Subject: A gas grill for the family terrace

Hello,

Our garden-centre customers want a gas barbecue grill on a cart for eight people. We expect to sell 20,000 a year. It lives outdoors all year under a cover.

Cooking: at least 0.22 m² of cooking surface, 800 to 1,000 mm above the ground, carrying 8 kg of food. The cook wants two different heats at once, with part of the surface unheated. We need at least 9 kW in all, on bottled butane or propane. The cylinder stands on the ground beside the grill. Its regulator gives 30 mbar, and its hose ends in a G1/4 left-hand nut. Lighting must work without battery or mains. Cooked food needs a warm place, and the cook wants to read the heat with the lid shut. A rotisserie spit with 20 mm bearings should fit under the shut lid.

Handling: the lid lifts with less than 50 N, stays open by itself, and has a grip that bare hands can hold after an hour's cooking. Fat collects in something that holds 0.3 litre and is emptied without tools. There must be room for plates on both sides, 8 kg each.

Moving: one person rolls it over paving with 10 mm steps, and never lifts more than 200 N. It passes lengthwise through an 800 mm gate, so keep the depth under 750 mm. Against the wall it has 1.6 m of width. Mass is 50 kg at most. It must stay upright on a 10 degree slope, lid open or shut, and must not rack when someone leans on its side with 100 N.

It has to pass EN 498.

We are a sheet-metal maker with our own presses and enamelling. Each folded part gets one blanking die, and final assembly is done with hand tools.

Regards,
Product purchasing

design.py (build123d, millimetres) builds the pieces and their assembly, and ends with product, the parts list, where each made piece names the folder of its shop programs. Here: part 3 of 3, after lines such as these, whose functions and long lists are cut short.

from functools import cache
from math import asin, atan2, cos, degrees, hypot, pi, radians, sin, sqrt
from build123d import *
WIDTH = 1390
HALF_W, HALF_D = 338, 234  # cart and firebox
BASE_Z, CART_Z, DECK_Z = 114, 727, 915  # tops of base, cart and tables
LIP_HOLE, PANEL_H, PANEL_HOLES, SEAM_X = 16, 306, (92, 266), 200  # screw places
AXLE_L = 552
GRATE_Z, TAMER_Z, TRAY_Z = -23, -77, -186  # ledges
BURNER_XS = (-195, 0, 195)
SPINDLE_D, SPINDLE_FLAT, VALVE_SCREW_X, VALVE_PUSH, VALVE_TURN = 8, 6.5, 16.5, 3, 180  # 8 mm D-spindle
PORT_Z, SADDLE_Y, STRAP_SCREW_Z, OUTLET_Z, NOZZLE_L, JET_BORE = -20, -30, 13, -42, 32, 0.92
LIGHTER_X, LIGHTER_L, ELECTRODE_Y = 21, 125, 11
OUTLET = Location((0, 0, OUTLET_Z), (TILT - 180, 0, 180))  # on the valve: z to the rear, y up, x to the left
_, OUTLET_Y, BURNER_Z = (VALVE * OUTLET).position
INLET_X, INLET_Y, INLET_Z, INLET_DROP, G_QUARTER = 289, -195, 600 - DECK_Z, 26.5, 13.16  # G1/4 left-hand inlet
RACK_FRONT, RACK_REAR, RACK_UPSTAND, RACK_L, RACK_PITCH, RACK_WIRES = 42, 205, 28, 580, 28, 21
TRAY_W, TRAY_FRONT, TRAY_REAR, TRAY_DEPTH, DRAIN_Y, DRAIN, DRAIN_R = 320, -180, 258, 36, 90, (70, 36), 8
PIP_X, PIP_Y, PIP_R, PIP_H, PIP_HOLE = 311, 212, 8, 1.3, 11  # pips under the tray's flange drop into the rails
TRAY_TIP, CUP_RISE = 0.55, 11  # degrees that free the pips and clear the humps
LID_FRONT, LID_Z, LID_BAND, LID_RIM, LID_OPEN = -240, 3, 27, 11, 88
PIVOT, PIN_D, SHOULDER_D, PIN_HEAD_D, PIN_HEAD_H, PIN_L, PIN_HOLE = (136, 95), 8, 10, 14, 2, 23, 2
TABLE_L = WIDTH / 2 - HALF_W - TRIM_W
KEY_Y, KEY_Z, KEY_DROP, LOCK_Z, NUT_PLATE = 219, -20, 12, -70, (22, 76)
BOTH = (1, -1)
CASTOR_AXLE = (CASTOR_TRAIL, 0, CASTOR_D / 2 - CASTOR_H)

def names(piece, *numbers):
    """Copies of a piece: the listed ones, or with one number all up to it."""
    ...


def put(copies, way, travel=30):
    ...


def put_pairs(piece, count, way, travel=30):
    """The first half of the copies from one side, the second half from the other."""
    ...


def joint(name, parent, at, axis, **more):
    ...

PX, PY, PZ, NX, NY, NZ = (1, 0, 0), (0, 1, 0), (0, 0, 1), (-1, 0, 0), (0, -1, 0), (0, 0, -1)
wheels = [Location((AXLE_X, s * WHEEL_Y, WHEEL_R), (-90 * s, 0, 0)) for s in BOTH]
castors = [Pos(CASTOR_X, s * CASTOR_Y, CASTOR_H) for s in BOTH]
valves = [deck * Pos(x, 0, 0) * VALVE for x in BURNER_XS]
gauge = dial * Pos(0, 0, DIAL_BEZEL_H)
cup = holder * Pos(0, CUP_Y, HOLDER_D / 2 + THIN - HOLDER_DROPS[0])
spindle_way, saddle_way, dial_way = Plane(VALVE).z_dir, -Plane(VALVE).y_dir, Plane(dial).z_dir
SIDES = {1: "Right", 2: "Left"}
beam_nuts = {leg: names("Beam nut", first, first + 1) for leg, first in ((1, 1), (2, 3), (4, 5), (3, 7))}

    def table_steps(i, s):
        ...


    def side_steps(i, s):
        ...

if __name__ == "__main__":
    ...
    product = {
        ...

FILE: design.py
        "joints": [
            joint("lid", "frame", (0, PIVOT[0], DECK_Z + PIVOT[1]), NX, range=[0, LID_OPEN], holds_by="hand"),
            joint("pointer", "lid", gauge.position, -dial_way, range=[0, 270], holds_by="load"),
            # the push is needed only to leave off; the valve's own spring lifts the knob again
            *[joint(f"valve {i}", "frame", place.position, spindle_way, range=[0, VALVE_TURN], after={f"knob {i}": VALVE_PUSH},
                    holds_by=[f"Valve plug-{i}", f"Valve body-{i}"]) for i, place in enumerate(valves, 1)],
            *[joint(f"knob {i}", f"valve {i}", place.position, -spindle_way, type="slide", range=[0, VALVE_PUSH]) for i, place in enumerate(valves, 1)],
            *[joint(f"wheel {i}", "frame", place.position, PY) for i, place in enumerate(wheels, 1)],
            *[joint(f"castor {i}", "frame", place.position, PZ) for i, place in enumerate(castors, 1)],
            *[joint(f"castor wheel {i + 1}", f"castor {i // 2 + 1}", (castors[i // 2] * Pos(CASTOR_AXLE)).position, PY) for i in range(4)],
            # the tray is lifted by its lip, out of the rails' holes, and then drawn; the cup only lies on its wires, and is taken up over their humps
            joint("tray", "frame", (0, TRAY_FRONT, DECK_Z + TRAY_Z), PY, type="turn-slide", about=list(PX),
                  range={"slide": [0, 340], "turn": [0, TRAY_TIP]}, after={"tray.turn": TRAY_TIP}, comes_out=True),
            joint("cup", "tray", cup.position, Vector(PY).rotate(Axis.X, CUP_RISE), type="slide", range=[0, 190], loose=True),
        ],
        "stops": [{"joint": "lid", "at": 0, "between": ["Right lid end-1", "Bumper-1"]},
                  {"joint": "lid", "at": LID_OPEN, "between": ["Hinge plate-1", "Right cheek-1"]},  # the rear bumpers cushion it
                  {"joint": "tray.slide", "at": 0, "between": ["Drip tray-1", "Right side-1"]},
                  {"joint": "cup", "at": 0, "between": ["Grease cup-1", "Cup holder-1"]}],
        "cables": [{"d": 2, "finish": "white rubber", "through": [  # ignition wire; the spark returns through the valve's body
            ["frame", list((place * Pos(-LIGHTER_X, 19, PORT_Z - 11)).position), list(-spindle_way)],
            ["frame", list((place * OUTLET * Pos(LIGHTER_X, ELECTRODE_Y, LIGHTER_L - 30)).position), list(PY)]]} for place in valves],
        "order": [
            put("Base-1", PZ),
            put(names("Base nut", 10), NZ, 50),
            *[{"put": [f"Castor socket-{i}"], "path": [[1, -9 * s, 0], [0, 0, -50]]} for i, s in zip((1, 2), BOTH)],
            *[put([f"Castor stem-{i}", f"Castor body-{i}", *names("Castor wheel", 2 * i - 1, 2 * i)], NZ) for i in (1, 2)],
            put("Axle-1", NY, AXLE_L), *put_pairs("Wheel", 2, PY, 50), *put_pairs("Axle washer", 2, PY),
            put(names("Axle clip", 2), PZ, 25), *put_pairs("Wheel cap", 2, PY),

            *[step for i, nuts in enumerate(([*names("Panel nut", 4), "Inlet leg nut-1"], ["Brace nut-1"], names("Panel nut", 5, 6, 7, 8), ["Brace nut-2"]), 1) for step in (
                {"group": f"leg {i}", "steps": [put(f"Leg-{i}", PZ), put(nuts, PX if i < 3 else NX, 8), put(beam_nuts[i], NX if i < 3 else PX, 8)]},
                put(f"@leg {i}", PZ))],
            put(names("Foot screw", 8), PZ), put(names("Beam", 2), PZ), *put_pairs("Beam screw", 8, PX),
            put("Lower panel-1", PZ, 2 * PANEL_H + 30), put("Upper panel-1", PZ, PANEL_H + 30), *put_pairs("Panel screw", 8, NX),
            put(names("Seam screw", 2), PZ), put(names("Seam nut", 2), NZ),
            put("Brace-1", (-1, 0, 1), 60), put("Brace-2", (1, 0, 1), 60), put(names("Brace foot screw", 2), PZ), *put_pairs("Brace head screw", 2, NX),
            {"group": "firebox", "steps": [
                put(["Front liner-1", "Rear liner-1"], PZ), put(names("Burner nut", 3), NZ),
                *[step for i, s in zip((1, 2), BOTH) for step in ({"group": f"side {i}", "steps": side_steps(i, s)}, put(f"@side {i}", (s, 0, 0), 60))],
                *put_pairs("Liner rivet", 8, PX), put("Rear wall-1", PY), put(names("Rear rivet", 4) + names("Hood rivet", 4), PY),
                {"group": "front", "steps": [put("Front wall-1", PZ), *put_pairs("End nut", 4, NX)]}, put("@front", NY), put(names("Front rivet", 4), NY),
                put(names("Bumper", 4), PZ), *put_pairs("Keyhole screw", 4, PX),
                *[step for i in (1, 2, 3) for step in (
                    {"group": f"burner {i}", "steps": [put(f"Burner-{i}", PZ), *[put(f"Venturi cone-{n}", NY, 90) for n in (2 * i - 1, 2 * i)],
                                                       put(f"Air shutter-{i}", NY, 40)]},
                    {"put": [f"@burner {i}"], "path": [[0, 0, 8], [0, -460, 0]]})],
                {"group": "controls", "steps": [
                    put("Control panel-1", PZ), put("Right panel end-1", PX), put("Left panel end-1", NX),
                    {"group": "gas train", "steps": [
                        put("Manifold-1", PZ), put("Manifold plug-1", NX), put("Gas line-1", PX), put(names("Saddle seal", 3), -saddle_way),
                        *[put([f"Valve {part}-{i}" for part in ("body", "plug", "spindle", "electrode")], -saddle_way) for i in (1, 2, 3)],
                        put(names("Saddle strap", 3), saddle_way), put(names("Strap screw", 6), saddle_way), put(names("Gas jet", 3), PY)]},
                    {"put": ["@gas train"], "path": [list(-40 * spindle_way), [0, 100, 0]]},
                    put(names("Knob bezel", 3), spindle_way, 50), put(names("Valve screw", 6), spindle_way),
                    *[step for i in (1, 2, 3) for step in (
                        {"group": f"grip {i}", "steps": [put(f"Knob-{i}", PZ), put(f"Knob ring-{i}", -spindle_way)]}, put(f"@grip {i}", spindle_way, 40))]]},
                put("@controls", NY, 130), *put_pairs("End screw", 4, PX), put(names("Burner screw", 3), PZ)]},
            put("@firebox", PZ, 200), *put_pairs("Firebox screw", 4, PX),
            {"group": "inlet", "steps": [put("Inlet bracket-1", PZ), put("Bracket nut-1", PY)]}, put("@inlet", NZ, 70),
            put("Inlet nut-1", NZ), put("Inlet screw-1", NY), {"put": ["Inlet leg screw-1"], "path": [[-50, 0, 0], [0, 500, 0]]},
            # the keyhole screws stand two turns out while a table is hung, and are tightened after
            *[step for i, s in zip((1, 2), BOTH) for step in (
                {"group": f"table {i}", "steps": table_steps(i, s)}, {"put": [f"@table {i}"], "path": [[0, 0, KEY_DROP], [60 * s, 0, 0]]})],
            *put_pairs("Table washer", 4, PX),
            *[{"put": [screw], "path": [[30 * s, 0, 0], [0, -30 * e, 0], [0, 0, -60]]} for screw, s, e in zip(names("Table screw", 4), (1, 1, -1, -1), (1, -1, -1, 1))],
            {"group": "grease tray", "steps": [put("Drip tray-1", PZ), put("Cup holder-1", NZ), put(names("Holder screw", 2), PZ),
                                               put(names("Holder nut", 2), NZ, 10), {"put": ["Grease cup-1"], "path": [[0, 0, 5], [0, 220, 0]]}]},
            {"put": ["@grease tray"], "path": [[0, 0, PIP_H + 0.2], [0, 450, 0]]},
            put(names("Flame tamer", 3), PZ, 300), {"put": names("Grate half", 2), "path": [[0, 0, 140], [0, -500, 0]]}, put("Round grate-1", PZ, 250),
            {"group": "rack", "steps": [put(names("Rack carrier", 2), PZ), put(names("Rack wire", RACK_WIRES), PZ), put("Rack rail-1", NZ), put("Rack rail-2", PY)]},
            put("@rack", PZ, 80),
            {"group": "hood", "steps": [
                put("Lid skin-1", PZ), put(names("Handle plate", 2), PY),
                *[step for i, s in zip((1, 2), BOTH) for step in (
                    {"group": f"end {i}", "steps": [put(f"{SIDES[i]} lid end-1", PZ), put(f"Hinge plate-{i}", (-s, 0, 0))]}, put(f"@end {i}", (s, 0, 0)))],
                {"group": "handle", "steps": [put("Handle bar-1", PZ), put(names("Handle nut", 2), PY), *put_pairs("Handle cap", 2, PX)]},
                put(names("Handle washer", 2), NY), put(names("Handle post", 2), NY), put(names("Handle washer", 3, 4), NY),
                put("@handle", NY), put(names("Handle screw", 2), PY, 90),
                put("Thermometer bezel-1", dial_way), put([f"Thermometer {part}-1" for part in ("case", "pointer", "glass")], dial_way, 70),
                put("Thermometer washer-1", -dial_way, 60), put("Wing nut-1", -dial_way, 60)]},
            put("@hood", PZ, 200), *put_pairs("Lid pin", 2, PX), put("Lid clip-1", PZ, 25), put("Lid clip-2", NZ, 25),
        ],
        "show": [{"move": {"lid": LID_OPEN}, "seconds": 1.5},
                 {"move": {f"knob {i}": VALVE_PUSH for i in (1, 2, 3)}, "seconds": 0.4},
                 {"move": {f"valve {i}": 90 for i in (1, 2, 3)}, "seconds": 1},
                 {"move": {f"knob {i}": 0 for i in (1, 2, 3)}, "seconds": 0.4},
                 {"move": {"lid": 0}, "seconds": 1.3},
                 {"move": {"pointer": 180}, "seconds": 0.8},
                 {"move": {f"valve {i}": VALVE_TURN for i in (1, 2, 3)}, "seconds": 0.6}],
        "carries": [{"on": [top], "newtons": 100} for top in names("Table top", 2)] + [{"on": [*names("Grate half", 2), "Round grate-1"], "newtons": 100}],
        "spec": {
            "size": [WIDTH, None, None], "grams": 44000, "mates": [["Gas line-1", "G1/4"]],
            "hot": {burner: 450 for burner in names("Burner", 3)},  # along the ports; the indrawn air keeps the mouth cool
            # from the inlet to the jets, behind which the burners are open to the air
            "flows": [{"of": "propane", "bar": 0.03, "in": [INLET_X, INLET_Y, DECK_Z + INLET_Z + 4],
                       "out": [BURNER_XS[i - 1], OUTLET_Y + NOZZLE_L - 8, DECK_Z + BURNER_Z], "open": {f"valve {i}": turn}, "shut": {f"valve {i}": 0}, "bore": bore}
                      for i, turn, bore in ((1, 90, 0.9), (2, 90, 0.9), (3, 90, 0.9), (3, 140, 0.5), (3, VALVE_TURN, 0.5))],
            "loads": [{"on": "Table top-2", "newtons": 135, "way": list(PZ), "at": [-HALF_W - TABLE_L, 0, DECK_Z]}],  # the castor end is lifted to wheel it
        },
    }
